# Robot floor cleaner: vacuum and mop

**Who it is for**
- Households with mostly hard floors who want daily dust and weekly mopping done unattended.
- The product is a low robot vacuum cleaner that also mops. It wanders without a map.

**Volume**
- 60,000 a year.

**Size and mass**
- Passes under furniture with 90 mm clearance.
- Fits a 350 mm square in plan, everything included.
- At most 2.2 kg, dry.

**Cleaning**
- At least 800 Pa of suction at the fan.
- Picks up dirt 10 mm beyond each side of the body.
- Holds 100 g of dust, in at least 250 ml.
- Carries about 150 ml of water for mopping.

**Driving**
- 15 W in use, 1.1 hours on a charge.
- Averages at least 0.2 m/s.
- Crosses door sills 12 mm high.
- Stops at stairs.
- Notices an obstacle at 5 N or less, and knows which side it is on.

**Must work with**
- Our charging dock: two downward contacts, flat over at least 20 x 10 mm, 79 mm apart between centres, 48 mm behind the nose and 9 mm above the floor.
- Our 12 V, 1 A charger with a 5.5 x 2.1 mm plug.
- Our remote control and the dock's beacon (38 kHz infrared), and home Wi-Fi.

**Use and care**
- Indoors, among hair, grit and damp.
- The owner empties dust, fills water, and changes mop and wearing sweeping parts without tools. The battery needs a screwdriver.
- Household appliance safety to IEC 60335-2-2.

---

**What 15 W and 90 mm allow**

I start with power, because it decides what the robot can carry. A fan for 800 Pa takes about 8 W. Two wheel motors at 1.8 W, two sweeping motors at 0.75 W and 1 W of electronics bring the sum to 14.1 W. A driven roller brush in the mouth would need a sixth motor, and only 0.9 W is left. So I use a bare suction mouth, 72 x 16.6 mm, fed by two side brushes.

Loaded, the robot weighs about 2.1 kg, or 21 N. The hard cases are a sill, where one wheel may briefly carry nearly all of that, and a wet mop dragging behind.

**Fitting everything round the mouth**

The drive wheels stand at mid-length so that the robot turns on the spot, with a caster ahead. The water tank takes the underside of the tail. A dust drawer pulled out of the tail would have to pass the fan, so the bin lifts out through a lid on top instead.

The battery is two 18650 cells, 7.4 V and 2,500 mAh. Laid side by side they need 37.5 mm fore and aft. Only 40 mm lies between the bin bay and the caster well, which leaves no room for the body's middle screw and the edge that the battery door hooks over. One above the other they need 25 mm, the box's walls included, and end 51.3 mm above the floor. The main board lies over them at 57.5 mm, and the top face is at 78 mm.

**Wheels that keep their grip**

Each 58 mm wheel sits on an arm that pivots 42 mm ahead of its axle and drops 14.5 mm. A spring presses it down with about 5 N on a level floor and 3 N at full drop, so on the level the two wheels together keep 10 N on the floor while the mop takes its share. At a friction of 0.6 that gives 6 N of pull. A wet pad pressed with 4 N drags with 2.4 N and carpet adds about 2 N, so each wheel needs 2.2 N x 29 mm = 0.064 N m. The drive is rated at 0.1 N m and peaks at 0.35.

The motor turns at 6,100 rpm. Four stages, 60:12 and three of 30:12, give 78:1, hence 78 rpm and 0.24 m/s. The gears are moulded acetal of module 0.5, and the idlers turn on 2 mm steel pins. The 5 mm steel axle runs in two sintered bushes. With 21 N on the tyre, 11.75 mm outside the outer bush's middle, it bends at 247 N mm / 12.3 mm³ = 20 MPa.

A sill asks more. To lift 10 N over a 12 mm edge, a 29 mm wheel needs 10 x 23.5 mm = 0.24 N m, which is below the peak; with all 21 N on it, it would need 0.49 N m, which is above. Grip is the other doubt, so the TPE tyre has studded blocks to bite the edge. The nose slopes, and its bumper strip starts 15.6 mm up.

**Sweeping and suction**

Each side brush reaches 68 mm from an axis 89 mm off centre, so it sweeps 12 mm past the body. Three tufts dragging with 0.1 N each need 0.02 N m. Two 5:1 stages bring 3,800 rpm down to 152 and give 0.022 N m rated, 0.1 peak. That is a thin margin on deep carpet.

The 50 mm impeller turns at 16,000 rpm, with a tip speed of 42 m/s. Half of 1.2 x 42² is about 1,050 Pa. One wide spiral doesn't fit between floor and deck, so the scroll has two outlets. Soft foam rings seal the fan and the bin to the wall between them, and rubber grommets carry the fan.

**Water without a pump**

A pump would need power and a wet plug on a removable tank. I let two felt wicks feed the pad through 1.2 mm slits instead. The price is that water keeps seeping while the robot stands still, so the owner must take the tank off after mopping. Since it mops unattended, someone could slip on the puddle: before release, both slits must be made to shut by themselves whenever it stops, and their tightness has to be tested. The pad stands 1 mm proud of tyres and caster; I estimate 2.6 N on the floor with a dry tank and 4 N with a full one. The tank slides on along a rail and clicks over two barbs.

**Feeling walls and stairs**

The bumper covers the front half and gives 3 mm. Six posts stop it before the switches bottom or the sensors are struck. Two springs push back with 2.3 N at full travel. Struck on one side it also sways 1.2 mm, and two switches turned 30 degrees outward tell left from right. Six infrared pairs look out through its window.

Three more pairs look down, at the nose and ahead of each wheel. The side ones lie 30 mm ahead of the tyre's contact. At 0.24 m/s the robot has 0.13 s to stop.

**Making 60,000 a year**

Nearly all the plastics are injection moulded, since most need bosses, ribs or snaps in one shot. Walls are mostly 1.7 to 2.2 mm, with draft and rounded inside corners.

- ABS for the chassis, shells, gear cases and fan; clear ABS for the tank, whose halves are welded ultrasonically, so the level shows.
- PC for the windows, control strip and bin.
- Acetal for the gears, with PA6 for the brush idlers and brush hubs; TPE for the tyres.
- Wheel axles and caster stem are cold headed, the dock contacts stamped in brass and nickel plated, and foam and felt die cut.

Motors, cells, switches, bushes, pins, magnets and screws are bought.

**Leads, assembly and service**

Most leads run to an edge of the main board, with slack at the wheel arms. Those for fan, rocker and jack pass through combs beside the bin bay. Leads to the top shell have loops, so they plug in while it is held 70 mm above its seat.

Contacts, sensors and caster go into the chassis first, then brush drives, wheel modules, fan, board and bin. The top shell closes the body with nine screws from below. Bumper, battery, brushes and tank follow from outside. Once its housing is off, a wheel module comes out by its pivot pin, without a press. The battery's plug comes out through the door with the pack.

**Check against the brief**

- Plan, 350 mm square: met; 314 mm over the brushes and 312 mm long.
- Height, 90 mm: met; 78.9 mm over the lid's finger lip.
- Mass, 2.2 kg: met, at an estimated 1.85 kg.
- Power, 15 W: met at the nominal 7.4 V by the sum, 14.1 W; missed on a full pack, where the same currents at 8.4 V already make 16 W. The controller must throttle the fan until the voltage has fallen, which isn't in the model yet.
- Running time, 1.1 h: met by the sum, with everything on; 18.5 Wh / 15 W is 1.23 h. Cells of 2,000 mAh and the same size charge sooner, but their 14.8 Wh would last only 0.99 h.
- Speed, 0.2 m/s average: to be tested; it runs at 0.24 m/s at the nominal 7.4 V, but slows as the pack empties and at every turn.
- Suction, 800 Pa: to be tested; about 1,050 Pa by calculation, before losses.
- Dirt 10 mm beyond the sides: the brushes reach 12 mm; how much of it they bring to the mouth is to be tested.
- Dust: met in volume. Ahead of the filter are 106 x 65 x 51 mm, less 40 ml for the chute, about 310 ml; whether 100 g goes in before the inlet clogs is to be tested.
- Water: about 149 ml by estimate, to be confirmed by filling.
- Mopping unattended: missed, since water seeps on when the robot stops. How the slits shut by themselves has to be worked out.
- Sill, 12 mm: missed by the sum. The caster hangs 10 mm below the floor of the chassis and the brush hubs 6 mm; both must ride up the edge, and the fitted pad drags on it. The caster's roller, 12.5 mm in radius, can hardly climb 12 mm by itself, so the fork's sloping front has to lift it first. This is the weakest point of the layout. The fork lifts it by 5 mm at most; with 21 - 10 - 4 = 7 N on it, the other 7 mm take 7 x 11.2 / 5.5 = 14 N, and the wheels pull with 6 N. Stronger wheel springs and motors and a lower, flatter fork front have to be worked out and tried before release, at the expense of the mop's pressure.
- Stairs: to be tested on dark and glossy edges. No sensor looks down behind the wheels, so the robot may back up only over floor that it has just crossed.
- Obstacle at 5 N: to be tested; the springs take 2.3 N and the switches add theirs. The side is told by the two switches.
- Dock and charger: met; contacts flat over 21 x 11 mm, 79.2 mm apart, 48.4 mm behind the nose and 9.2 mm up, and a 5.5 x 2.1 mm jack.
- Remote, beacon and Wi-Fi: two 38 kHz receivers and a radio are fitted; range to be tested.
- Care: met. Bin, tank, pad and brushes come off by hand, and the battery door has two screws.
- Hair, grit and damp: to be tested; felt washers guard the brush shafts, and mudguards keep the tyres' dirt off motors and boards.
- IEC 60335-2-2: to be tested.

The changes called for before release are not yet in the model: it still has slits that stay open, the weaker wheel springs and motors, and the higher, steeper fork front, and nothing in it throttles the fan on a full pack.

design.py (build123d, millimetres) builds the pieces and their assembly, and ends with product, the parts list, where each made piece names the folder of its shop programs. Its other words: bodies: what moves as one, the first standing still; joins: how the copies of a body hold; joints: a tree, each at 0 in the pose drawn; stops: copies that meet at the end of a range; couples: gears, screws, belts and cables; followers: pushed along until they touch; rolls: how it runs on the floor; springs: their two ends; cables: drawn only; order: each copy with the way it comes from, and how far; show: about six seconds of the product at work; along: threaded on before the wire is fixed; yearly: how many are made in a year; spec: the ratings, loads, sizes and flows of such a product; drives: what moves each axis; tools: tool points with their payload. Part 1 of 4:

FILE: design.py
"""Robot vacuum and mop, 290 across, standing on its wheels. The nose points to -y, and the robot's left is +x."""

import math
from functools import cache

from build123d import *


# Mouldings and fasteners
WALL, THIN, DRAFT, LAND = 2.2, 1.7, 0.6, 3  # a moulded bore fits over a land without draft
WALL_COVE, COVE, RIB_COVE = 1.1, 0.8, 0.5  # radii of inside corners: between thick walls, in general, and at thin ribs
SHUT_OFF, GATE_RELIEF = 3.5, 0.5  # the lean of faces on which steel shuts on steel; room for a gate's vestige
BIG_PILOT, BIG_CLEAR, BIG_BOSS = 2.3, 3.2, 6.4  # for 2.9 tapping screws (ISO 7049)
SMALL_PILOT, SMALL_CLEAR, SMALL_BOSS, SMALL_HEAD = 1.7, 2.4, 5.2, 4.6  # for 2.2 tapping screws
PIN, PIN_TIGHT, PIN_FREE = 2, 1.98, 2.1  # ISO 2338 pins
SIDES = (1, -1)  # left, right

# Body
BODY_R, BELLY_R, FRONT_R, FLANGE_R = 142, 112, 128, 138
FLOOR_Z, FLOOR_TOP, FRONT_Z, RIM_Z, JOINT_Z = 10, 12.4, 13, 17, 24
FLANGE_Z, FLANGE_TOP = 18.4, 20.6
RAMP_FOOT, RAMP_TOP_R = (126.6, 12.7), 131.2  # the slope under the nose, which lifts it over a sill of 15
TAIL_Y, TAIL_Z, TAIL_TOP = 79, 18, 20.4  # the step that takes the tank
SHOULDER, SHOULDER_ANGLE = (127, 1.2), 27.5  # where the rear body begins behind the bumper
DECK_UNDER, DECK_Z, LID_Z, TOP_Z, RIM_TOP = 71.6, 74, 75.5, 78, 77.4
LID_R, RING_R, GROOVE_R, SKIRT_Z = 127.5, 130.6, 134, 37
# Shell screws: x, y, diameter of the well, height of the head's seat
WELLS = [(0, -41.3, 8, 24), *[(s * x, y, d, z) for s in SIDES for x, y, d, z in ((63.4, -108, 8.5, 24), (24.7, -127, 7, 57), (127.5, 11.5, 8.5, 57))]]
WELLS += [(s * 78, 100, 8.5, 57) for s in SIDES]  # under the tank
MOUTH_Y, MOUTH_W, MOUTH_D, MOUTH_END = -19.6, 72, 16.6, 9
LIP_Z, LIP_WALL, LIP_SLOPE = 5, 1.3, 15  # the lip is low behind and runs out into the floor ahead, so that it rides over a sill
LABEL, LABEL_Z, GATE_Y, GATE_D = (-32, 32, 9.4, 44.3), 10.5, 25.5, 5
VENT_Z, VENT, VENT_PITCH = 48, (8, 2.6), (10.5, 5.4)
JACK_ANGLE, JACK_Z, ROCKER_ANGLE, ROCKER_Z = 156, 33, 24, 39
JACK_HOLE, JACK_OUT, JACK_IN, ROCKER_SEAT = 8.1, 141.93, 139.47, 141

# Lid, front panel and control strip, on the upper side
SEAM_Y, SEAM_GAP, BUMP_Y, BUMP_R = -64, 1, -77, 25
HINGE_X, HINGE_Y, HINGE_Z, NECK_W, NECK_R, TRUNNION, LID_OPEN = 86, -80, 72.5, 14, 17, 3.6, 93.5
KEY_Y, KEY_W, KEY_L, KEY_BOARD_Z, KEY_SCREW_X = -92, 16.5, 46, 70, 13.5
TOUCH_Y, TOUCH_H, KEY_SOCKET_Y = (-17, 17), 5.5, 12  # along the strip
MAGNET, MAGNET_Y, MAGNET_GAP = (6, 2), 103, 0.3  # the pair holds the lid shut with about 5 N
PANEL_SCREWS, PANEL_BOSS_Z = [(s * x, y) for s in SIDES for x, y in ((38, -108), (72.5, -70.5))], 70.5  # the outer pair takes the open lid

# Bumper
BUMPER_R, BUMPER_IN, BUMPER_Z, BUMPER_TRAVEL = 145, 143, 18.3, 3
STRIP_R, STRIP_Z, STRIP_TOP, STRIP_SEAT = 134.5, 15.6, 18.1, 16.9
BUMPER_SWAY, SWAY_TRAVEL = 1.2, 2  # struck on one side, it gives way sideways as it goes back
STRIP_SCREW_R, STRIP_SCREW_ANGLES, POST_D, BOSS_Z, BOSS_TOP = 139.8, (16.8, 48.8, 84.4), 5.4, 20.9, 26.5
BUMPER_GATE, WINDOW_GATE = (12, 1.5), (5, 1)  # width and depth, on their lower edges at the nose
WINDOW_Z, WINDOW_H, WINDOW_END = 45, 10, -30
PUSH_Z, SPRING_X, SPRING_Y, SPRING_L, SPRING_D, PUSH_WIRE = 30.5, 36.5, -134, 18, 6.2, 0.4
PUSHER, PUSHER_ANGLE, PUSHER_GAP = (55.5, -125), 30, 0.4  # each bump switch looks toward its own side
SWITCH, SWITCH_HOLES, PLUNGER = (13, 10, 5), [(-3.25, 6.5), (3.25, 6.5)], 4.5

# Sensors, contacts and battery
CLIFFS = [(0, -132, 15.6, 0), (122.6, -32.4, 11.8, 77), (-122.6, -32.4, 11.8, -77)]  # x, y, z, angle
CLIFF_L, CLIFF_W, CLIFF_SEAT, CLIFF_H, CLIFF_BAR = 26, 8.4, 8.8, 10.2, 1.6
SENSOR_L, SENSOR_W, SENSOR_T = 25, 8.4, 1.2
SENSOR_R, SENSOR_ANGLES, EYE_X, BAFFLE_X = 134.6, (21, 47, 74.5, -21, -47, -74.5), 7, 4.7  # the outer pair stands between window's end and wheel motor
RECEIVER_R, RECEIVER_X, DIVIDER_X = 130.6, 5.2, 0.9
CONTACT_X, CONTACT_Y, CONTACT_L, CONTACT_W, CONTACT_T = 39.6, -96.6, 21, 12.8, 0.4
CONTACT_Z, CONTACT_SEAT, CONTACT_SCREW, CONTACT_SPAN, CONTACT_BEND, CONTACT_CORNER = 9.2, 18.4, 10.4, 27.4, 0.5, 1
DOOR_X, DOOR_REAR, DOOR_FRONT, DOOR_PEAK, DOOR_SCREW, DOOR_TAB_X = 42, -47.6, -75.5, (20, -83.5), (18.4, -78), 22
BATTERY_Y, BATTERY_Z, BATTERY = -62, 13.8, (68, 19, 37.5)  # two 18650 cells in a sleeve
BOX_X, BOX_W, BOX_TOP = 34.7, 20.4, 51.4
NICHE_X, NICHE_W, NICHE_TOP, PACK_PLUG = 41.2, 13, 30, (5.8, 9.9, 24)  # the pack unplugs from below
BOARD_Y, BOARD_Z, BOARD = -84.5, 57.5, (96, 71, 1.6)
BOARD_SCREWS = [(s * x, y) for s in SIDES for x, y in ((30, -62), (17, -112))]
# The sockets on the main board: y along its sides, x along its rear and front edges
SIDE_PLUGS = {"supply": -56.5, "wheel": -71.5, "brush": -82.8, "floor": -92, "wall": -103.7, "dock": -113.7}
REAR_PLUG_X, FRONT_PLUG_X, KEY_PLUG, PLUG_Z, PEG_INSET, PEG_PITCH = 14, 6, (24, -92), 61.3, 5.2, 4.7
LEAD_CLIP, CLIP_Z, CLIP_SLIT = (62.4, 44), (34, 46), 1.5  # combs beside the bin bay for the rear leads

# Caster
CASTER_Y, CASTER_WELL, CASTER_ROOF, SOCKET_TOP, STEM_D, STEM_L = -101, 48, 35, 46, 4, 20
STEM_TIP, STEM_TIP_L = 3.6, 8.4  # stepped down, so that its knurl passes the bearing
FORK_D, FORK_Z, FORK_ROOF, FORK_TOP, TRAIL, FORK_SLOT = 43, 7, 26, 31, 7.5, 22.6
ROLLER_R, ROLLER_END_R, ROLLER_W, ROLLER_CORE_R, ROLLER_PIN = 12.5, 9.6, 20, 8, 3

# Gears, all of module 0.5 and 20 degrees
MODULE, SHIFT, BACKLASH = 0.5, 0.3, 0.06
PINION_TEETH, IDLER_TEETH, OUTPUT_TEETH = 12, 30, 60
MOTOR_SHAFT, PINION_L, PINION_D, PINION_BORE = 2, 4, 7.15, 1.96
SHORT_CENTRES, LONG_CENTRES = (MODULE * (PINION_TEETH + z) / 2 for z in (IDLER_TEETH, OUTPUT_TEETH))
MOTOR_SCREW_R = 8.5


def polar(radius, angle, origin=(0, 0)):
    return origin[0] + radius * math.cos(math.radians(angle)), origin[1] + radius * math.sin(math.radians(angle))


# Wheel modules. Places on the arm are measured from its pivot, backward and upward; its z runs outward from the seam.
WHEEL_R, WHEEL_Y, TYRE_X, TYRE_W, HUB_R, TREAD_BLOCKS = 29, -2, 98.5, 14.5, 25, 14
TYRE_STRETCH, TYRE_BEAD, WHEEL_POSE = 0.5, (2.4, 0.8), -88.2  # the stretch is on the radius; the bead's width and height
OPENING = [(66.4, -22.3), (94.4, -22.3), (94.4, -34.3), (114, -34.3), (114, 37.8), (94.4, 37.8), (94.4, 30.2), (66.4, 30.2)]
ARM_SEAM, ARM_IN, ARM_OUT, BARREL_R, MOTOR_FACE = 82.5, -14.5, 12.5, 18, 5.5
PIVOT_Y, PIVOT_Z, PIVOT_D, ARM_BELLY, ARM_DROP = -44, 25, 3, 4.5, 19.8
AXLE = (WHEEL_Y - PIVOT_Y, WHEEL_R - PIVOT_Z)
AXLE_D, AXLE_L, AXLE_HEX, AXLE_HEAD = 5, 39, 8, 3
AXLE_TIP, AXLE_TIP_L = 4.5, 7.1  # stepped down, so that its knurl passes hub and bushes
LUG_X, LUG_T, LUG_BORE, PIVOT_L, PIVOT_HEAD = (64.8, 97.6), 3, 3.1, 40, (5, 1)  # for an ISO 2341 pin
GUARD_R, FRONT_GUARD = (WHEEL_R + 1.3, WHEEL_R + 3.3), (114, 190)  # the mudguards' radii; the front one's angles
TRAIN_ANGLES = (170, 175, 140, 125)  # from the axle over three idlers to the motor
TRAIN = [AXLE]
for stage, angle in enumerate(TRAIN_ANGLES):
    TRAIN.append(polar(SHORT_CENTRES if stage else LONG_CENTRES, angle, TRAIN[-1]))
IDLERS, WHEEL_MOTOR = TRAIN[1:4], TRAIN[4]
IDLER_Z, IDLER_FACE, IDLER_L, OUTPUT_Z, OUTPUT_FACE = (-4.5, -1, 2.5), 3, 6.6, -11.6, 3.6
PIN_SLOT = 0.2  # each way, in the arm's cover
BUSH_Z, BUSH = (-4.5, 9.5), (5, 8, 4)  # ISO 2795
LOBES = [polar(20.5, -10, AXLE), (22, 22.3), polar(16.4, 215, WHEEL_MOTOR)]
ARM_HOOK, HOOD_HOOK, HOOK_X, PULL_D, PULL_WIRE = (8, 39.5), (28, 60), 85.3, 5.5, 0.55
HOOD_X, HOOD_REAR, HOOD_Z, HOOD_LOW, HOOD_HIGH = (64, 92, 116.4), (32.6, 40.2), 20, 50, 60.2
HOOD_SCREWS, HOOD_EAR, LIFT_SWITCH = [(58.5, -39), (121.5, -8), (78, 37.5)], 3.5, (73.5, -17, 54.5)
HOOD_MARKS, HOOD_MARK_D = [(74.5, 26.4), (87.5, 26.4)], 5.5  # ejector pads in the wheel well

# Side brushes. Places in the gearbox are measured from the brush's axis; its z starts under the base.
BRUSH_X, BRUSH_Y, BRUSH_R, BRUSH_POSE = 89, -73.4, 68, (54, 91)
DISH_R, DISH_Z, BRUSH_HUB_D, BRUSH_HUB_Z, SOCKET_R, SOCKET_H = 32, 16, 22, 4.5, 18, 4.6
TUFT_ROOT, PEG, PEG_TIP, PEG_ROOT, BARB_Z = (7, 5, 2), 4.6, 6.8, 14.4, 8
BRUSH_BOX_Z, BRUSH_BOX_H, BRUSH_GEAR_TOP, BRUSH_ANGLES = 21, 10, 5.8, (236, 160)
BRUSH_PIN_Z, BRUSH_PIN_L = 0.9, 10  # captive between two blind holes
BRUSH_IDLER = polar(LONG_CENTRES, BRUSH_ANGLES[0])
BRUSH_MOTOR = polar(LONG_CENTRES, BRUSH_ANGLES[1], BRUSH_IDLER)
BRUSH_LOBES, BRUSH_EARS = [polar(20, 150), polar(20, -62)], [(22.5, 5.5), (-27, 14)]

# Bin and fan
BIN_X, BIN_FRONT, BIN_REAR, BIN_Z, BIN_TOP, BIN_WALL = 55, -30.6, 54, 13.8, 67, 1.8
BIN_CORNERS, BIN_GUIDE_Y, BIN_GUIDE_X = (12, 4.5), (-16, 38), 43  # the larger front corners key bin and cover
CHUTE_Y, CHUTE_SILL, CHUTE_ROOF, CHUTE_EAVE, FLAP_PEG = -11, 26, 42, -12.5, (20, -15)
FILTER_Y, FILTER_D, FILTER_W, FILTER_H, FILTER_KEY = 36.9, 12, 104.6, 47.6, (36, 5)
HANDLE_X, HANDLE_Y, HANDLE_Z = 35, 10, 71.6
BAY, BAY_TOP = (56.4, -32, 56.2), 62
FAN_Y, FAN_Z, PORT_D, IMPELLER_R, SCROLL_R, SCROLL_TOP, DUCT_X = 78.7, 42.2, 26, 25, 27, 15.7, 40
FAN_LOBES, FAN_FOOT = [polar(SCROLL_R + 3.9, a) for a in (130, 168, 310, 348)], (20, -1, -5.5)  # the feet are level with the gasket's thrust
FAN_SCREW_R, GASKET_T, GASKET_SEAT, IMPELLER_NOSE, IMPELLER_DISC, BLADE_TOP = 8, 4, 0.3, 3, 6.6, 13.2

# Tank and pad
TANK_X, TANK_FRONT, TANK_ARC, TANK_TAIL = 117.4, 80, (164, -7), (46, 121)  # arcs: radius, y of the centre
TANK_Z, TANK_SEAM, TANK_DECK, TANK_TOP = 4.5, 10, 17.6, 24
TANK_HOOK, TANK_SLIDE, WICK, WICK_D, PLUG_Y = (45, 106), 15, (50, 103), 10, 154.5
OUTLET, OUTLET_W = (WICK[0], WICK[1] + 4.3), 1.2  # a slit at the rim of each wick's seat meters the water
DIRECTOR = (0.7, 0.4)  # width and height of the ultrasonic weld's energy director
TANK_TONGUE, TANK_CATCH = 14.5, 12.6  # from the hook's post to its tip, and to its catching edge
TANK_BARB, BARB_ANGLE, SLOT_LEAD, TANK_RAIL = 0.7, 54, 1.2, (2, 82, 138)  # the rail's width and its ends
TAPE, TAPE_T = (36, 12), 1.5
TAPES = [(0, 90, 0), (0, 136, 0), (80, 116, -33), (-80, 116, 33), (91, 61, 0), (-91, 61, 0)]  # x, y, angle
BACKING_Y = (74, 84, 95, 111, 121, 131, 141)  # ribs behind the pad
TANK_ROLLER_Y, TANK_ROLLER_R, TANK_ROLLER_W, TANK_ROLLER_Z = 155.6, 4.5, 4.4, 5.1  # it clears a level floor and takes over at sills
# The pad stands 1 proud of tyres and caster. It is drawn on the floor, squeezed by that much against the tank's strips and ribs.
# The wheels then ride on their springs (10 N), and pad and caster share the rest: 2.6 N press on the pad, 4 N with a full tank
PAD_T, PAD_BACK, EDGING = 4, TANK_Z - TAPE_T, 2.6
HOLDER_STUDS = [(6, TANK_ROLLER_Y + 4.6), (6, TANK_ROLLER_Y - 4.6)]
PAD_HALF = [(69, 75, 2), (70.3, 51.7, 6), (111.5, 52.5, 7), (116, 70, 60), (118.8, 91, 30), (115.4, 102.5, 14),
            (93, 122, 120), (68, 137.6, 120), (29, 153.8, 25), (11, 147.2, 30)]


# ---------------------------------------------------------------- sketches and features
def outline(*points):
    """A closed outline through (x, y) or (x, y, corner radius)."""
    with BuildSketch() as sketch:
        Polygon(*[p[:2] for p in points], align=None)
        for x, y, radius in (p for p in points if len(p) > 2):
            fillet(sketch.vertices().sort_by_distance((x, y, 0))[0], radius)
    return sketch.sketch


def rect(x0, x1, y0, y1, radius=0):
    with BuildSketch() as sketch:
        with Locations(((x0 + x1) / 2, (y0 + y1) / 2)):
            RectangleRounded(x1 - x0, y1 - y0, radius) if radius else Rectangle(x1 - x0, y1 - y0)
    return sketch.sketch


def plate(length, width, radius=0):
    return rect(-length / 2, length / 2, -width / 2, width / 2, radius)


def discs(diameter, *centres):
    with BuildSketch() as sketch:
        with Locations(*(centres or [(0, 0)])):
            Circle(diameter / 2)
    return sketch.sketch


def slot(a, b, width):
    with BuildSketch() as sketch:
        with Locations(((a[0] + b[0]) / 2, (a[1] + b[1]) / 2)):
            SlotCenterToCenter(math.dist(a, b), width, rotation=math.degrees(math.atan2(b[1] - a[1], b[0] - a[0])))
    return sketch.sketch


def hexagon(across_flats):
    with BuildSketch() as sketch:
        RegularPolygon(across_flats / 2, 6, major_radius=False)
    return sketch.sketch


def merged(*shapes):
    with BuildSketch() as sketch:
        add(shapes)
    return sketch.sketch


def both(shape):
    """The shape and its mirror image on the robot's other side."""
    return merged(shape, shape.mirror(Plane.YZ))


def grown(shape, amount):
    with BuildSketch() as sketch:
        add(shape)
        offset(amount=amount, kind=Kind.INTERSECTION)
    return sketch.sketch


def blended(shape, radius, *near):
    """The shape with its corners rounded: those nearest to the points given, or all."""
    with BuildSketch() as sketch:
        add(shape)
        corners = [v for v in sketch.vertices() if sum((Vector(v) - e.position_at(t)).length < 1e-5 for e in sketch.edges() for t in (0, 1)) == 2]
        fillet([ShapeList(corners).sort_by_distance((*p, 0))[0] for p in near] or corners, radius)
    return sketch.sketch


def prism(sketch, z0, z1, draft=DRAFT, on=Plane.XY):
    """Solids that have the sketch's size at z0 and narrow toward z1."""
    solids = []
    for face in sketch.faces():
        solid = Solid.extrude(Pos(0, 0, z0) * face, (0, 0, z1 - z0))
        if draft:
            flanks = [f for f in solid.faces() if abs(f.normal_at().Z) < 0.5]
            solid = solid.draft(flanks, Plane((0, 0, z0), z_dir=(0, 0, z1 - z0)), draft)
        solids.append(on * solid)
    return Part() + solids


def pad(sketch, z0, z1, draft=DRAFT, on=Plane.XY):
    add(prism(sketch, z0, z1, draft, on))


def pocket(sketch, z0, z1, draft=DRAFT, on=Plane.XY):
    add(prism(sketch, z0, z1, draft, on), mode=Mode.SUBTRACT)


def hole(diameter, centres, z0, z1, on=Plane.XY):
    pocket(discs(diameter, *centres), z0, z1, 0, on)


def cored(diameter, centres, z0, z1):
    """Holes that a tapered pin leaves, from their mouths at z0."""
    pocket(discs(diameter, *centres), z0, z1)


def turned(*profile, at=(0, 0)):
    """A solid of revolution about z, from (radius, z) or (radius, z, corner radius)."""
    with BuildPart() as part:
        revolve(Plane.XZ * outline(*profile), Axis.Z)
    return Pos(*at) * part.part


def lead_in(diameter, centres, z, way, size=0.3, on=Plane.XY):
    """Chamfers the mouths at z of holes that run toward way (1 up, -1 down)."""
    pocket(discs(diameter + 2 * size, *centres), z, z + way * (size + 0.1), 45, on)


def roots(part, low, high=None):
    """The inside corners in which walls, ribs and bosses meet the flat face at this height, or the flat and gently sloped ones between two."""
    floors = [face for face in part.faces() if all(low - 0.01 < v.Z < (high or low) + 0.01 for v in face.vertices()) and abs(face.normal_at().Z) > 0.9]
    walls = {edge: face for face in part.faces() if face not in floors for edge in face.edges()}
    return ShapeList(edge for face in floors for edge in face.edges()
                     if edge in walls and walls[edge].normal_at(edge @ 0.5).dot(face.normal_at(edge @ 0.5).cross(edge % 0.5)) > 0.7)


def mirrored(left, about=Plane.YZ):
    with BuildPart() as part:
        add(left)
        mirror(about=about, mode=Mode.REPLACE)
    return part.part


def pairs(*points):
    return [(s * x, y) for s in SIDES for x, y in points]


def from_nose(radius, angle):
    return polar(radius, angle - 90)


def radial(angle, z):
    """The upright plane that faces outward at this angle from +x; its own z is the radius."""
    return Plane((0, 0, z), x_dir=polar(1, angle + 90), z_dir=polar(1, angle))


def teeth(count):
    """Involute teeth, the first on +x. Pinions are shifted out and topped, wheels shifted in."""
    shift, pressure = SHIFT if count == PINION_TEETH else -SHIFT, math.radians(20)
    pitch = MODULE * count / 2
    base, root = pitch * math.cos(pressure), pitch - MODULE * (1.25 - shift)
    tip, foot = PINION_D / 2 if count == PINION_TEETH else pitch + MODULE * (1 + shift), max(base, root)

    def flank(radius, tooth, side):
        roll = math.acos(min(1, base / radius))
        half = (math.pi / 2 + 2 * shift * math.tan(pressure) - BACKLASH / MODULE) / count + math.tan(pressure) - pressure - math.tan(roll) + roll
        return polar(radius, 360 * tooth / count + side * math.degrees(half))

    edges = []
    for k in range(count):
        edges += [Edge.make_three_point_arc(*[flank(r, k, side) for r in (foot, (foot + tip) / 2, tip)]) for side in SIDES]
        edges += [Edge.make_line(flank(tip, k, -1), flank(tip, k, 1)), Edge.make_line(flank(root, k, 1), flank(root, k + 1, -1))]
        edges += [Edge.make_line(flank(root, k, side), flank(foot, k, side)) for side in SIDES if foot > root]
    return Face(Wire(edges))


# ---------------------------------------------------------------- chassis
def rear_zone(ahead=0):
    """All that lies behind the slanted shoulders."""
    x, y = SHOULDER
    far = polar(40, SHOULDER_ANGLE, SHOULDER)
    return Pos(0, -ahead) * outline((x, y), far, (far[0], 180), (-far[0], 180), (-far[0], far[1]), (-x, y))


def strip_screws():
    return [from_nose(STRIP_SCREW_R, s * a) for s in SIDES for a in STRIP_SCREW_ANGLES]


def at_cliffs(solid):
    return [Pos(x, y, z) * Rot(0, 0, angle) * solid for x, y, z, angle in CLIFFS]


def mouth_plan(margin=0):
    """The suction mouth: bowed sides and round ends."""
    x, y, end = MOUTH_W / 2 + margin, MOUTH_D / 2 + margin, MOUTH_END / 2 + margin
    with BuildSketch() as sketch:
        with BuildLine():
            for s in SIDES:
                ThreePointArc((-x, s * end), (0, s * y), (x, s * end))
                Line((s * x, -end), (s * x, end))
        make_face()
        fillet(sketch.vertices(), 4 + margin)
    return Pos(0, MOUTH_Y) * sketch.sketch


def door_plan(margin=0):
    half = [(DOOR_X + margin, DOOR_REAR + margin, 1.5 + margin), (DOOR_X + margin, DOOR_FRONT - margin, 1.5 + margin), (DOOR_PEAK[0], DOOR_PEAK[1] - margin)]
    return outline(*half, *[(-p[0], *p[1:]) for p in half[::-1]]) - discs(CASTER_WELL + 2.8 - 2 * margin, (0, CASTER_Y))


def dish(lift=0):
    """The hollow round a side brush; lifted, the roof over it."""
    with BuildPart() as part:
        with BuildSketch(Plane.XZ):
            with BuildLine():
                bowl = ThreePointArc((14, DISH_Z + lift), (24 + lift / 4, 14.6 + lift), (DISH_R - 1.4 + lift * 0.6, 11 + lift * 0.9))
                rim = TangentArc(bowl @ 1, (DISH_R + 0.8 + lift * 0.5, FLOOR_Z - 0.1 + lift * 0.95), tangent=bowl % 1)
                Polyline(rim @ 1, ((rim @ 1).X + 0.5, FLOOR_Z - 1), (0, FLOOR_Z - 1), (0, DISH_Z + lift), bowl @ 0)
            make_face()
        revolve(axis=Axis.Z)
    return Part() + [Pos(x, y) * part.part for x, y in pairs((BRUSH_X, BRUSH_Y))]


def battery_room():
    """The niche at its end is open at the top, so that the lead's plug passes through."""
    niche = Pos(0, BATTERY_Y) * rect(BOX_X - 2.4, NICHE_X, -NICHE_W / 2, NICHE_W / 2, 2)
    with BuildPart() as part:
        pad(niche, FLOOR_Z, NICHE_TOP)
        add(prism(Pos(0, 0, -NICHE_TOP) * part.faces().sort_by(Axis.Z)[-1], NICHE_TOP, BOX_TOP + WALL + 1, SHUT_OFF))  # the window's edges lean
    box = prism(Pos(0, BATTERY_Y) * plate(2 * BOX_X, BOX_W, 3), FLOOR_Z, BOX_TOP)
    return box.fillet(WALL_COVE, box.edges().group_by(Axis.Z)[-1]) + part.part


def cliff_pane(margin=0):
    """One of a cliff sensor's two windows, beside the chassis's bar."""
    return rect(CLIFF_BAR / 2 + 0.1 - margin, CLIFF_L / 2 + 0.05 + margin, -CLIFF_W / 2 - 0.05 - margin, CLIFF_W / 2 + 0.05 + margin, 0.8 + margin)


def pusher_place(side):
    return Pos(side * PUSHER[0], PUSHER[1]) * Rot(0, 0, side * PUSHER_ANGLE)


def bump_switch_place(side):
    return pusher_place(side) * Pos(0, PLUNGER + PUSHER_GAP, PUSH_Z - SWITCH[2] / 2)


def bumper_flange():
    """It runs between bumper and strip. Each of the strip's six posts stops in its notch after the full travel, ahead of switches and sensors.
    The rearmost notches also hold the bumper forward, and their slanted flanks centre it"""
    (x, y), r = strip_screws()[2], POST_D / 2 + 0.02
    flank = math.atan2(SWAY_TRAVEL, BUMPER_SWAY)
    front, side, inner = r * math.tan(flank / 2) + 0.1, r * math.tan(math.pi / 4 - flank / 2), x - r - BUMPER_SWAY - 0.1
    ear = outline((125, y - 7), (x + 0.4, y - 7, 1), (x + 1.3, y - 3), (x + 1.3, y + 15.5, 1), (125, y + 15.5))  # the last ribs stay on it all the way
    notch = outline((150, y - r), (x - front, y - r), (inner, y + SWAY_TRAVEL - side), (inner, y + BUMPER_TRAVEL + r), (150, y + BUMPER_TRAVEL + r))
    flange = discs(2 * FLANGE_R) - both(rect(100, 150, -51, 20) - discs(2 * GROOVE_R)) + both(ear)
    return flange - discs(2 * (r + BUMPER_TRAVEL), *[p for p in strip_screws() if p[1] < y - 1]) - both(notch) - rear_zone(-1)


def bin_guides():
    """Ribs with ramped tops lead the bin in. Those in the front corners are square-topped, and stop a bin that is turned round"""
    x, front, rear = BAY
    ribs = [rect(BIN_X - 0.35, x + 1.2, y - 1, y + 1) for y in BIN_GUIDE_Y]
    ribs += [rect(BIN_GUIDE_X - 1, BIN_GUIDE_X + 1, *ends) for ends in ((front - 1.2, BIN_FRONT + 0.35), (BIN_REAR - 0.35, rear + 1.2))]
    radius = BIN_CORNERS[0]
    key = Pos(BIN_X - radius, BIN_FRONT + radius) * Rot(0, 0, -45) * rect(radius + 0.2, radius + 6, -1, 1)
    guides = prism(both(merged(*ribs)), FLOOR_Z, BAY_TOP - 0.5, 0.55) - prism(rect(-x - 0.4, x + 0.4, front - 0.4, rear + 0.4), BAY_TOP, BAY_TOP - 18, 11)
    return guides + prism(both(key), FLOOR_Z, BAY_TOP - 4, 0.55)


def hook_slots():
    return both(Pos(*TANK_HOOK) * rect(-5.3, 5.3, -0.1, TANK_SLIDE + 5))


def rail_groove(margin):
    return rect(-TANK_RAIL[0] / 2 - margin, TANK_RAIL[0] / 2 + margin, TANK_RAIL[1] - 0.4 - margin, BODY_R + 2)


def hood_plan(inset=0):
    x0, x1, x2 = HOOD_X
    low, high = HOOD_REAR
    front = PIVOT_Y + 6 - 2 * inset
    return outline((x0 + inset, front), (x2 - inset, front), (x2 - inset, high - inset, 4 - inset), (x1 + inset, high - inset, 4 - inset),
                   (x1 + inset, low - inset, 1 + inset), (x0 + inset, low - inset, 4 - inset))


def bay_plan(margin=0):
    x, front, rear = BAY
    return rect(-x - margin, x + margin, front - margin, rear + margin, 5 + margin)


def stiffeners():
    """Ribs in the rear of the body, on the floor and under the deck"""
    return both(rect(58, 59.8, 53, 140) + rect(95, 96.8, 48, 140) + rect(58, 140, 64, 65.8) + rect(58, 140, 87, 88.8))


@cache
def make_chassis():
    caster, brushes = (0, CASTER_Y), pairs((BRUSH_X, BRUSH_Y))
    contacts = pairs((CONTACT_X, CONTACT_Y))
    contact_screws = [(x, y + s * CONTACT_SCREW) for x, y in contacts for s in SIDES]
    brush_screws = pairs(*[(BRUSH_X + x, BRUSH_Y + y) for x, y in BRUSH_EARS])
    switch_screws, switch_pegs = (pairs(tuple((bump_switch_place(1) * Pos(*centre)).position)[:2]) for centre in SWITCH_HOLES)
    nose_screws = [p for p in BOARD_SCREWS if p[1] < BOARD_Y]
    fan_screws, fan_seat = pairs((FAN_FOOT[0], FAN_Y - FAN_FOOT[2])), FAN_Z + FAN_FOOT[1] - 2
    switch_seat, brush_seat, below = PUSH_Z - SWITCH[2] / 2, BRUSH_BOX_Z + BRUSH_BOX_H, FLOOR_Z - 0.5
    flange, guides = bumper_flange(), bin_guides()
    rail, rail_front = TANK_RAIL[0] / 2, TANK_RAIL[1]

    with BuildPart() as part:
        # Floor, with the rim and its locating lip at the rear
        add(turned((0, below), (BODY_R, below), (BODY_R, RIM_Z), (BODY_R - 0.1, JOINT_Z), (138.4, JOINT_Z), (138.2, 18.6, WALL_COVE),
                   (FRONT_R, FRONT_Z + 2.4), (BELLY_R, FLOOR_TOP), (0, FLOOR_TOP)))
        add(prism(rear_zone() + discs(2 * FRONT_R - 3), 0, 40, 0), mode=Mode.INTERSECT)
        add(turned((123.7, below), (143, below), (143, FLANGE_TOP), (129.2, FLANGE_TOP), (123.7, FRONT_Z)) & prism(flange, 0, 40, 0))
        pad((rear_zone() - rear_zone(-2.4)) & both(rect(131, 150, -5, 20)) & discs(2 * BODY_R - 1), below, JOINT_Z, 0)
        pad((discs(279.2) - discs(276.8)) & rear_zone(-5), JOINT_Z, JOINT_Z + 2, 0)
        pad(rect(-150, 150, TAIL_Y - 2.4, 150) & discs(2 * BODY_R - 5), below, TAIL_TOP)
        add(dish(WALL) & prism(discs(2 * FRONT_R - 2), 0, 40, 0))

        # Battery box and caster well
        pad(door_plan(WALL), below, FLOOR_TOP + WALL)
        pad(Pos(0, BATTERY_Y) * plate(2 * (BOX_X + WALL), BOX_W + 2 * WALL, 3 + WALL), below, BOX_TOP + WALL)
        fillet(roots(part, FLOOR_TOP + WALL), WALL_COVE)
        pad(Pos(0, BATTERY_Y) * rect(BOX_X, NICHE_X + WALL, -NICHE_W / 2 - WALL, NICHE_W / 2 + WALL, 2), below, NICHE_TOP)
        pad(discs(CASTER_WELL + 2 * WALL, caster), below, CASTER_ROOF + WALL, 1)
        pad(discs(STEM_D + 4.6, caster), CASTER_ROOF + 1, SOCKET_TOP)

        # Bin bay and ribs
        pad(bay_plan(2.4) - bay_plan(), below, BAY_TOP, 0.55)
        pad(both(rect(20, 50, 10, 11.6) + rect(20, 50, 44, 45.6)), below, BIN_Z, 0)
        add(guides)
        pad(both(Pos(*LEAD_CLIP) * rect(-4.6, 3.2, -1, 1)), below, CLIP_Z[1], 0.55)
        comb_root = BAY[0] + WALL, LEAD_CLIP[1]
        fillet(part.edges().filter_by(lambda e: e.length > 20 and math.dist((abs(e.center().X), e.center().Y), comb_root) < 1.5), WALL_COVE)
        pocket(both(Pos(*LEAD_CLIP) * plate(CLIP_SLIT + 0.2, 4)), CLIP_Z[1], CLIP_Z[0], 1)
        pad(stiffeners() & discs(2 * BODY_R - 6), below, JOINT_Z - 0.4)
        corners = roots(part, FLOOR_TOP, TAIL_TOP)
        outer_cells = corners.filter_by(lambda e: abs(e.center().X) > 96.5 and 65 < e.center().Y < TAIL_Y)  # the rim's slope runs out in these
        fillet((corners - outer_cells).filter_by(lambda e: e.center().Y > 10 or e.center().Z < FLOOR_TOP + 0.01), COVE)

        # Curbs and pivot lugs of the wheel modules, and the screw wells
        pad(both((hood_plan() - hood_plan(WALL)) + rect(97, HOOD_X[2] - 1, PIVOT_Y + 6, PIVOT_Y + 8.2)), below, HOOD_Z)
        curbs = roots(part, FLOOR_TOP, TAIL_TOP).filter_by(lambda e: 60 < abs(e.center().X) < 120 and abs(e.center().Y) < HOOD_REAR[1] + 1)
        fillet(curbs, RIB_COVE)
        lugs = merged(*[rect(x - LUG_T / 2, x + LUG_T / 2, PIVOT_Y - 5, PIVOT_Y + 6.6) for x in LUG_X])
        pad(both(lugs) - both(rect(60, 70, PIVOT_Y + 5, 0)), below, PIVOT_Z + 4)
        add([prism(discs(d + 3.6, (x, y)), below, z + WALL) for x, y, d, z in WELLS])

        # Bosses, and the seats of the bumper's springs and switches
        pad(discs(BIG_BOSS, *pairs(*HOOD_SCREWS)), below, HOOD_Z)
        pad(discs(BIG_BOSS + 0.4, *brush_screws), below, brush_seat)
        pad(discs(BIG_BOSS + 0.4, *fan_screws), TAIL_Z + 1, fan_seat)
        pad(discs(SMALL_BOSS + 0.6, *nose_screws), CASTER_ROOF + 1, BOARD_Z)
        pad(discs(SMALL_BOSS, *[p for p in BOARD_SCREWS if p[1] > BOARD_Y]), BOX_TOP + 1, BOARD_Z)
        pad(discs(SMALL_BOSS, *contact_screws), below, CONTACT_SEAT)
        pad(discs(SMALL_BOSS + 0.2, *pairs(DOOR_SCREW)), below, FLOOR_TOP + 8)
        pad(discs(SMALL_BOSS + 0.2, *switch_screws) + discs(4.2, *switch_pegs), below, switch_seat)
        pad(discs(2.2, *switch_pegs), switch_seat, switch_seat + 3)
        levels = FLOOR_TOP, TAIL_TOP, CASTER_ROOF + WALL, BOX_TOP + WALL
        fillet([edge for level in levels for edge in roots(part, level) if edge.is_closed], COVE)  # the bosses that stand free
        seat_y, bed = SPRING_Y + SPRING_L, PUSH_Z - SPRING_D / 2 - 0.2  # flared cheeks and a ramp catch each spring's free end
        cheeks = both(outline((0, 1.8), (5.2, 1.8), (5.2, -2.5), (6.2, -7), (4.4, -7), (3.3, -2.5), (3.3, -0.2), (0, -0.2)))
        pad(both(Pos(SPRING_X, seat_y) * cheeks), below, PUSH_Z + 4.5, 0.55)
        add(prism(both(Pos(SPRING_X, seat_y) * rect(-0.8, 0.8, -7, 1)), below, bed, 0.55)
            - prism(Pos(seat_y, bed) * outline((-8, -2.5), (-1.5, 0.5), (-8, 0.5)), -60, 60, 0, Plane.YZ))
        pad(rect(-rail - WALL, rail + WALL, rail_front - 4, 139.5, 1), TAIL_Z + 1, TAIL_TOP + 2)  # roof of the groove for the tank's rail

        # Underside
        add(turned((0, 5), (0, FLOOR_Z), (BELLY_R, FLOOR_Z, 60), (FRONT_R, FRONT_Z, 40), (BODY_R + 3.5, RIM_Z + 1), (BODY_R + 3.5, 5)), mode=Mode.SUBTRACT)
        ramp = turned((2 * RAMP_FOOT[0] - RAMP_TOP_R, 2 * RAMP_FOOT[1] - FLANGE_Z), (150, 7), (150, FLANGE_Z), (RAMP_TOP_R, FLANGE_Z, WALL_COVE))
        add(ramp & prism(discs(310) - rear_zone(), 5, JOINT_Z, 1), mode=Mode.SUBTRACT)
        step = prism(rect(-160, 160, TAIL_Y - 0.2, 160), 5, TAIL_Z, 1)
        add(step.fillet(COVE, step.edges().group_by(Axis.Z)[-1]), mode=Mode.SUBTRACT)
        add(dish(), mode=Mode.SUBTRACT)
        pad(discs(BRUSH_HUB_D + 4.4, *brushes) - discs(BRUSH_HUB_D + 1.8, *brushes), DISH_Z + 1, FRONT_Z + 0.4)
        toe = (MOUTH_Y - MOUTH_D / 2 - LIP_WALL - 0.4, FLOOR_Z)
        add(prism(mouth_plan(LIP_WALL), FLOOR_Z + 1, LIP_Z, 1) - prism(outline(toe, polar(30, -LIP_SLOPE, toe), (toe[0], 0)), -MOUTH_W, MOUTH_W, 0, Plane.YZ))
        pad(both(Pos(CONTACT_X, CONTACT_Y) * plate(30.6, 21.2, 3)), FLOOR_Z + 2, FLOOR_Z - 0.5, 28)
        frame = plate(CLIFF_L + 2.8, CLIFF_W + 2.8, 2.4)
        add(at_cliffs(prism(frame, 3.3, -0.4) + prism(frame, 3.3, CLIFF_SEAT)))
        pocket(rect(*LABEL, 1.5), FLOOR_Z - 0.1, LABEL_Z, 40)
        pad(discs(GATE_D + 6, (0, GATE_Y)), FLOOR_TOP, FLOOR_TOP + 1.1, 60)
        add(turned((0, LABEL_Z), (GATE_D / 2, LABEL_Z), (0, LABEL_Z + 0.3 * GATE_D), at=(0, GATE_Y)), mode=Mode.SUBTRACT)  # where the sprue stood

        # Openings
        pocket(both(outline(*[(x, y, 2) for x, y in OPENING])), 5, FLOOR_TOP + 1.5, 0)
        pocket(mouth_plan(), LIP_Z, FLOOR_TOP + 1)
        add(at_cliffs(prism(both(cliff_pane(0.1)), CLIFF_SEAT + 1, -3, 0.55)), mode=Mode.SUBTRACT)
        add(at_cliffs(prism(plate(CLIFF_BAR - 0.1, CLIFF_W + 2), CLIFF_SEAT - 0.3, CLIFF_H)))  # the black bar parts lamp and receiver right up to their board
        pocket(both(Pos(CONTACT_X, CONTACT_Y) * plate(CONTACT_L + 0.5, CONTACT_W + 0.5, 0.5)), 5, FLOOR_TOP + 1, 0)
        pocket(door_plan(0.25), 5, FLOOR_TOP, 0)
        add(battery_room(), mode=Mode.SUBTRACT)
        pocket(both(rect(DOOR_TAB_X - 5.5, DOOR_TAB_X + 5.5, BATTERY_Y, DOOR_REAR + 0.25)), FLOOR_Z, FLOOR_TOP + 4, 0)
        pocket(both(rect(DOOR_TAB_X - 5.5, DOOR_TAB_X + 5.5, DOOR_REAR - 1, DOOR_REAR + 4)), FLOOR_TOP + 4, FLOOR_TOP, 0)
        well = prism(discs(CASTER_WELL, caster), FLOOR_Z - 0.5, CASTER_ROOF, 1)
        add(well.fillet(WALL_COVE, well.edges().group_by(Axis.Z)[-1]), mode=Mode.SUBTRACT)
        add([prism(discs(d, (x, y)), FLOOR_Z - 0.5, z) for x, y, d, z in WELLS], mode=Mode.SUBTRACT)
        add([prism(discs(BIG_CLEAR, (x, y)), z - 1, z + 3, 0) for x, y, d, z in WELLS], mode=Mode.SUBTRACT)
        hook_x, hook_y = TANK_HOOK
        pocket(hook_slots(), TAIL_Z - 1, TAIL_TOP + 1, 0)
        pocket(both(grown(hook_slots().faces()[0], SLOT_LEAD)), TAIL_Z, TAIL_Z + SLOT_LEAD + 0.1, 45)
        pocket(rail_groove(0.1), TAIL_Z, TAIL_TOP - 0.2)
        pocket(rail_groove(0.9), TAIL_Z, TAIL_Z + 0.9, 45)
        rise = TANK_BARB / math.tan(math.radians(BARB_ANGLE))
        barb = Pos(hook_y - TANK_CATCH, TAIL_TOP) * outline((0, -1), (0, 0), (rise, TANK_BARB), (1.3, TANK_BARB), (2.9, 0), (2.9, -1))
        for side in SIDES:  # the tank's hooks click over these with about 10 N, and pull off with 28 N
            pad(barb, side * hook_x - 2.2, side * hook_x + 2.2, 0, Plane.YZ)

        # Holes
        hole(STEM_D + 0.2, [caster], CASTER_ROOF - 1, SOCKET_TOP + 1)
        lead_in(STEM_D + 0.2, [caster], SOCKET_TOP, -1)
        hole(10.3, brushes, DISH_Z - 1, BRUSH_BOX_Z)
        hole(PORT_D, [(0, FAN_Z)], -BAY[2] + 1, -BAY[2] - 4, Plane.XZ)
        for side in SIDES:
            hole(LUG_BORE, [(PIVOT_Y, PIVOT_Z)], side * 63, side * 100, Plane.YZ)
        hole(BIG_PILOT, pairs(*HOOD_SCREWS), HOOD_Z + 1, 13.3)
        for ear, floor in zip(BRUSH_EARS, (17.5, 14.4)):
            cored(BIG_PILOT + 0.1, pairs((BRUSH_X + ear[0], BRUSH_Y + ear[1])), brush_seat, floor)
        cored(BIG_CLEAR, fan_screws, TAIL_Z - 0.5, fan_seat - 8)
        hole(BIG_PILOT, fan_screws, fan_seat + 1, TAIL_TOP)
        cored(2.8, nose_screws, CASTER_ROOF - 0.5, BOARD_Z - 7)
        hole(SMALL_PILOT, BOARD_SCREWS, BOARD_Z + 1, BOARD_Z - 5.4)  # blind, so that no screw reaches the cells
        hole(SMALL_PILOT, contact_screws, CONTACT_SEAT + 1, CONTACT_SEAT - 6.6)
        hole(SMALL_PILOT, pairs(DOOR_SCREW), FLOOR_TOP - 1, FLOOR_TOP + 6.4)
        hole(SMALL_PILOT, switch_screws, switch_seat + 1, switch_seat - 7)
    return part.part


@cache
def make_battery_door():
    with BuildPart() as part:
        pad(door_plan(), FLOOR_TOP, FLOOR_Z, 0)
        tongue = outline((DOOR_REAR - 1.8, FLOOR_TOP - 1), (DOOR_REAR, FLOOR_TOP - 1), (DOOR_REAR, FLOOR_TOP + 0.15), (DOOR_REAR + 2, FLOOR_TOP + 0.4),
                         (DOOR_REAR + 2, FLOOR_TOP + 1.6), (DOOR_REAR - 1.8, FLOOR_TOP + 1.6))
        for side in SIDES:  # tongues that hook over the floor
            pad(tongue, side * DOOR_TAB_X - 5, side * DOOR_TAB_X + 5, 0, Plane.YZ)
        hole(SMALL_HEAD + 0.4, pairs(DOOR_SCREW), FLOOR_Z - 1, FLOOR_Z + 1.3)
        hole(SMALL_CLEAR, pairs(DOOR_SCREW), FLOOR_Z, FLOOR_TOP + 1)
    return part.part


@cache
def make_charging_contact():
    """A hat of strip whose crown stands out of the floor."""
    rise, half, t, r = CONTACT_SEAT - CONTACT_Z, CONTACT_W / 2, CONTACT_T, CONTACT_BEND
    right = [(half, 0, r + t), (half, rise, r), (CONTACT_SPAN / 2, rise), (CONTACT_SPAN / 2, rise + t), (half - t, rise + t, r + t), (half - t, t, r)]
    with BuildPart() as part:
        pad(outline(*right, *[(-p[0], *p[1:]) for p in right[::-1]]), -CONTACT_L / 2, CONTACT_L / 2, 0, Plane.YZ)
        fillet(part.edges().filter_by(Axis.Z).group_by(Axis.Z)[-1], CONTACT_CORNER)
        hole(SMALL_CLEAR, [(0, s * CONTACT_SCREW) for s in SIDES], rise - 1, rise + 1)
    return part.part


@cache
def make_cliff_window():
    """A cup of infrared-clear plastic. Lamp and receiver each have their own, in a pocket of the black chassis."""
    flange = rect(CLIFF_BAR / 2 + 0.1, CLIFF_L / 2 + 1.5, -CLIFF_W / 2 - 1, CLIFF_W / 2 + 1, 0.6)
    with BuildPart() as part:
        pad(cliff_pane(), CLIFF_SEAT, 0, 0.55)
        pad(flange, CLIFF_SEAT, CLIFF_H, 0)
        pocket(rect(CLIFF_BAR / 2 + 1.3, CLIFF_L / 2 - 1.2, -CLIFF_W / 2 + 1.2, CLIFF_W / 2 - 1.2, 0.5), CLIFF_H, 1.2)
    return part.part


# ---------------------------------------------------------------- top shell, lid and controls
def vents(columns):
    return merged(*[Pos(s * (c + 0.5) * VENT_PITCH[0], VENT_Z + (r - 1.5) * VENT_PITCH[1]) * plate(*VENT, 1.2)
                    for s in SIDES for c in columns for r in range(4)])


def rocker_room(reach=150):
    """A flat seat and the 19 x 12.7 panel cut-out of the rocker. Their flanks run along x"""
    y = polar(ROCKER_SEAT, ROCKER_ANGLE)[1]
    seat = prism(Pos(y, ROCKER_Z) * rect(-7.2, 7.6, -11, 11, 1), 120, reach, 0, Plane.YZ)
    seat &= prism(plate(200, 40), ROCKER_SEAT, 2 * reach, 0, radial(ROCKER_ANGLE, ROCKER_Z))
    return seat + prism(Pos(y, ROCKER_Z) * rect(-6.6, 5.9, -9.6, 9.6), 122, reach, 0, Plane.YZ)


def sensor_places():
    """Angle, radius of the board, and half the width of the pillar between its two windows."""
    return [*[(angle, SENSOR_R, BAFFLE_X) for angle in SENSOR_ANGLES], (0, RECEIVER_R, DIVIDER_X)]


def sensor_windows():
    return [Rot(0, 0, angle) * prism(both(rect(pillar, 9.8, -140, -134.7)), SKIRT_Z - 1, WINDOW_Z + 5, SHUT_OFF) for angle, radius, pillar in sensor_places()]


def hinge_cradles(half_width, half_length):
    return both(Pos(HINGE_X, HINGE_Y) * plate(2 * half_width, 2 * half_length))


def neck_slots():
    half = NECK_W / 2 + 0.7
    return prism(both(rect(HINGE_X - half, HINGE_X + half, HINGE_Y - 6.2, HINGE_Y + NECK_R + 5.2)), DECK_Z + 1, HINGE_Z - 5, SHUT_OFF)

@cache
def top_shell_moulding():
    notch_y, cups = LID_R - 2.5, PANEL_SCREWS
    with BuildPart() as part:
        # The rear wall with its rim; ahead of it the deck with the inner wall that the bumper hides
        add(turned((0, DECK_UNDER), (135.6, DECK_UNDER), (135.8, 74.3, RIB_COVE), (139.1, 72.6, WALL_COVE), (BODY_R - WALL, JOINT_Z),
                   (BODY_R, JOINT_Z), (141.3, 74.2, 2.5), (GROOVE_R + 0.5, RIM_TOP), (GROOVE_R, RIM_TOP - 0.5), (GROOVE_R - 0.2, DECK_Z), (0, DECK_Z)))
        pad((rear_zone(1) - rear_zone(-2.8)) & both(rect(136.6, 140.8, -5, 20)), 73, JOINT_Z, 0.55)
        pad((rear_zone(1) - rear_zone(-3.1)) & both(rect(134.8, 138.8, -5, 20)), 74.8, DECK_UNDER, 0)
        add(prism(rear_zone(), JOINT_Z, 90, 0.55), mode=Mode.INTERSECT)
        add(turned((0, DECK_UNDER), (132.6, DECK_UNDER), (135.8, 70, WALL_COVE), (136.3, SKIRT_Z), (138.3, SKIRT_Z), (137.9, 71.3), (133, DECK_Z), (0, DECK_Z))
            - prism(rear_zone(-1.4), 0, 90, 0))
        shoulder = (rear_zone(-0.6) - rear_zone(-3)) & both(rect(132.2, 137.7, -5, 20))
        pad(shoulder + both(rect(132.2, 134.4, -10, 6.2)), 72.5, JOINT_Z, 0.55)
        add(turned((LID_R + 0.5, DECK_Z - 1), (LID_R + 0.6, 77, 0.5), (RING_R - 0.1, 77, 0.8), (RING_R, DECK_Z - 1)))
        fillet(roots(part, DECK_Z), RIB_COVE)

        # Finger notch behind the lid
        pad(discs(24.2, (0, notch_y - 2)), DECK_UNDER + 1, DECK_Z - 2.5 - WALL, 3)
        pocket(discs(21, (0, notch_y - 2)), TOP_Z, DECK_Z - 2.5, 3)

        # Bin well, posts, hinge cradles and the panel's screw cups
        pad(rect(-BAY[0] - 5.2, BAY[0] + 5.2, BAY[1] - 2.4, BAY[2] + 2.8, 5), DECK_UNDER + 1, BAY_TOP + 0.2)
        add([prism(discs(8.2 if z < 30 else BIG_BOSS + 0.4, (x, y)), DECK_UNDER + 1, z + WALL) for x, y, d, z in WELLS])
        pad(hinge_cradles(NECK_W / 2 + 5.5, 3.8), DECK_UNDER + 1, HINGE_Z - 3.6)
        pad((stiffeners() + rect(-59, 59, 87, 88.8)) & discs(2 * BODY_R - 15), DECK_UNDER + 1, DECK_UNDER - 9)
        fillet(roots(part, DECK_UNDER).filter_by(lambda e: abs(e.center().X) < RING_R and e.center().Y > -BELLY_R - 8), COVE)
        pad(discs(9.4, *cups), DECK_UNDER + 1, PANEL_BOSS_Z - 1.8)
        pad(discs(MAGNET[0] + 3.4, (0, MAGNET_Y)), DECK_UNDER + 1, DECK_Z - MAGNET[1] - 1.8)
        hole(MAGNET[0] + 0.2, [(0, MAGNET_Y)], DECK_Z + 1, DECK_Z - MAGNET[1])
        pocket(rect(-BAY[0] - 3.2, BAY[0] + 3.2, BAY[1] - 0.4, BAY[2] + 0.8, 3), DECK_Z + 1, BAY_TOP - 1)
        ramps = prism(both(merged(*[rect(BAY[0] + 0.3, BAY[0] + 4.2, y - 0.8, y + 0.8) for y in BIN_GUIDE_Y])), BAY_TOP + 0.2, DECK_Z - 0.5)
        add(ramps - prism(plate(2 * BAY[0] + 6.6, 150), DECK_Z, BAY_TOP + 0.5, 15))  # they lead the bin onto the chassis's guides
        add(neck_slots(), mode=Mode.SUBTRACT)
        for side in SIDES:
            pocket(slot((HINGE_Y, HINGE_Z), (HINGE_Y, TOP_Z), TRUNNION + 0.2), side * HINGE_X - NECK_W / 2 - 3.8,
                   side * HINGE_X + NECK_W / 2 + 3.8, 0, Plane.YZ)
        pocket(discs(SMALL_BOSS + 0.6, *cups), DECK_Z + 1, PANEL_BOSS_Z)
        hole(SMALL_CLEAR, cups, PANEL_BOSS_Z + 1, PANEL_BOSS_Z - 3)
        pocket(Pos(0, KEY_Y) * plate(36, KEY_L + 8, 2), DECK_Z + 1, DECK_UNDER - 1, 0)
        add([prism(discs(4.6, (x, y)), DECK_Z + 1, z + 13) for x, y, d, z in WELLS if z < 30], mode=Mode.SUBTRACT)
        add([prism(discs(BIG_PILOT + 0.1, (x, y)), z + WALL, z + 14.5) for x, y, d, z in WELLS], mode=Mode.SUBTRACT)

        # Each sensor board lies on ribs that make two black tunnels: the lamp's glint in the bumper's window falls on the pillar between them.
        # At the nose the pillar shades each receiver from the other side, which gives the dock's bearing
        for angle, radius, pillar in sensor_places():
            ribs = rect(10, 12.6, -136.6, 0.3 - radius) + rect(pillar - 1.8, pillar + 0.2, -136.9, 0.3 - radius)
            add(Rot(0, 0, angle) * prism(both(ribs), DECK_UNDER + 0.2, WINDOW_Z - 5, 0.55))
        add(sensor_windows(), mode=Mode.SUBTRACT)

        add(rocker_room(), mode=Mode.SUBTRACT)

        # Exhaust vents, which run out in blind slots on each side
        pocket(vents((0, 1)), -BODY_R - 1, -134, 1, Plane.XZ)
        add(prism(vents((2, 3)), -BODY_R - 1, -130, 1, Plane.XZ) - prism(discs(2 * BODY_R - 2.2), 30, 70, 0), mode=Mode.SUBTRACT)
    return part.part


@cache
def make_top_shell():
    with BuildPart() as part:
        add(top_shell_moulding())
        pocket(discs(JACK_HOLE), JACK_IN - 2, JACK_OUT + 1, 0, radial(JACK_ANGLE, JACK_Z))  # for the M8 bush of a 5.5 x 2.1 jack
    return part.part


def key_plan(margin=0):
    return slot((0, KEY_Y - (KEY_L - KEY_W) / 2), (0, KEY_Y + (KEY_L - KEY_W) / 2), KEY_W + 2 * margin)


@cache
def make_front_panel():
    plan = discs(2 * LID_R) & (rect(-150, 150, -150, SEAM_Y - SEAM_GAP) + discs(2 * BUMP_R, (0, BUMP_Y)))
    plan = blended(plan, 1.5, *pairs((110, SEAM_Y), (22, SEAM_Y)))
    key_screws = pairs((KEY_SCREW_X, KEY_Y))
    with BuildPart() as part:
        pad(plan, LID_Z, TOP_Z, 0)
        fillet(part.edges().group_by(Axis.Z)[-1], 0.8)
        pad((discs(2 * LID_R - 1) - discs(2 * LID_R - 4) - hinge_cradles(NECK_W + 2, 5)) & rect(-150, 150, -150, SEAM_Y - 4), LID_Z, DECK_Z, 0)
        pad(both(rect(20, 76, SEAM_Y - 4.5, SEAM_Y - 3)), LID_Z, DECK_Z, 0)
        keepers = hinge_cradles(NECK_W / 2 + 3.4, 1.4) - hinge_cradles(NECK_W / 2 + 0.7, 2)
        pad(keepers, LID_Z, HINGE_Z + TRUNNION / 2 + 0.15, 0)  # they close the hinge cradles
        pad(discs(SMALL_BOSS, *PANEL_SCREWS), LID_Z, PANEL_BOSS_Z)
        pad(discs(SMALL_BOSS, *key_screws), LID_Z, KEY_BOARD_Z + SENSOR_T)
        hole(SMALL_PILOT, PANEL_SCREWS, PANEL_BOSS_Z - 1, LID_Z + 0.4)
        hole(SMALL_PILOT, key_screws, KEY_BOARD_Z, TOP_Z - 1)
        pocket(key_plan(0.2), LID_Z - 1, TOP_Z + 1, 0)
    return part.part


@cache
def make_control_strip():
    """Lit from below; a finger on it is sensed through two conductive foam blocks."""
    with BuildPart() as part:
        pad(key_plan(), LID_Z, TOP_Z, 0)
        fillet(part.edges().group_by(Axis.Z)[-1], 0.6)
        pad(key_plan(1.6), KEY_BOARD_Z + SENSOR_T, LID_Z)
        pocket(key_plan(-1.2), KEY_BOARD_Z, LID_Z + 0.4, 1)
        fillet(roots(part, LID_Z + 0.4), COVE)
    return part.part


def neck_profile():
    """A swan neck of the lid about the hinge's axis: it swings round the front panel's edge."""
    edge, top, outer = SEAM_Y - HINGE_Y, LID_Z - HINGE_Z + 0.5, NECK_R + 3.8
    arm, lean = TRUNNION / 2, 30 * math.tan(math.radians(DRAFT))
    bow = discs(2 * outer) & outline((-arm - 0.2, 0), (lean - arm - 0.2, -30), (30, -30), (30, 0)) + rect(0, outer, -0.1, top)
    bow += rect(edge, outer, 0, top)
    hollow = discs(2 * NECK_R) & outline((arm, 0), (arm + lean, -30), (edge, -30), (edge, 0))
    hollow += rect(-5, edge, 0, 10)
    return Pos(HINGE_Y, HINGE_Z) * (bow - hollow), Pos(HINGE_Y, HINGE_Z) * hollow


def between_neck_flanks(profile):
    """The profile across the width of both necks, whose flanks lean."""
    flanks = prism(both(rect(HINGE_X - NECK_W / 2, HINGE_X + NECK_W / 2, HINGE_Y - 10, HINGE_Y + 30)), LID_Z + 1, HINGE_Z - 25, SHUT_OFF)
    return prism(profile, -LID_R, LID_R, 0, Plane.YZ) & flanks


def lip_bevel():
    """It lets a fingertip under the lid's edge"""
    return prism(Pos(LID_R, LID_Z) * outline((-5, 0), (1, 0), (1, 1.8)), -10, 10, 0, Plane.YZ)


@cache
def make_lid():
    plan = (discs(2 * LID_R) & rect(-150, 150, SEAM_Y, 150)) - discs(2 * BUMP_R + 1.4, (0, BUMP_Y))
    plan = blended(plan, 1.5, *pairs((110, SEAM_Y), (22, SEAM_Y)))
    with BuildPart() as part:
        pad(plan, LID_Z, TOP_Z, 0)
        fillet(part.edges().group_by(Axis.Z)[-1], 0.8)
        add(prism(rect(-13.5, 13.5, 111, 140, 5), TOP_Z - 0.5, TOP_Z + 0.9, 65) & prism(discs(2 * LID_R - 2), LID_Z, 90, 0))  # finger lip
        add(lip_bevel(), mode=Mode.SUBTRACT)
        pad((discs(2 * LID_R - 1) - discs(2 * LID_R - 4)) & both(rect(12, 150, SEAM_Y + 4, 150)), LID_Z, DECK_Z, 0)
        pad(both(rect(70, 71.4, -55, 95)) + rect(-70.5, 70.5, 68, 69.4), LID_Z, DECK_Z + 0.3, 0)  # ribs
        pad(both(rect(46, 47.5, -24, 16)), LID_Z, BIN_TOP + BIN_WALL + 0.1)  # they hold the bin down on its gasket
        pad(discs(MAGNET[0] + 2.8, (0, MAGNET_Y)), LID_Z, DECK_Z + MAGNET_GAP, 0)
        hole(MAGNET[0] + 0.2, [(0, MAGNET_Y)], DECK_Z, DECK_Z + MAGNET_GAP + MAGNET[1])
        add(between_neck_flanks(neck_profile()[0]))  # hinges
        for x in (HINGE_X, -HINGE_X):
            pad(discs(TRUNNION, (HINGE_Y, HINGE_Z)), x - NECK_W / 2 - 3.5, x + NECK_W / 2 + 3.5, 0, Plane.YZ)
    return part.part


# ---------------------------------------------------------------- bumper
def bumper_ends():
    """What is cut off the bumper and its strip, behind their slanted ends."""
    return outline((GROOVE_R - 3, -1.5), (BUMPER_R + 3, 4), (BUMPER_R + 3, 160), (-BUMPER_R - 3, 160), (-BUMPER_R - 3, 4), (-GROOVE_R + 3, -1.5))


def cross(width):
    return plate(width, 1.6) + plate(1.6, width)


def window_band(play, inside, outside):
    """A tongue that fills the bumper's slot, behind a face that lies in a rebate."""
    face, tongue, rebate = WINDOW_H / 2 + play, WINDOW_H / 2 - 1.2 + play, BUMPER_R - 1.1 - play / 2
    half = [(inside + 0.06, tongue), (rebate, tongue + 0.05), (rebate, face), (outside - 0.06, face + 0.05)]
    profile = [(inside, 0), *half, (outside, 0), *[(r, -z) for r, z in half[::-1]]]
    return turned(*[(r, WINDOW_Z + z) for r, z in profile]) & prism(rect(-150, 150, -150, WINDOW_END + play), 0, 90, 0)
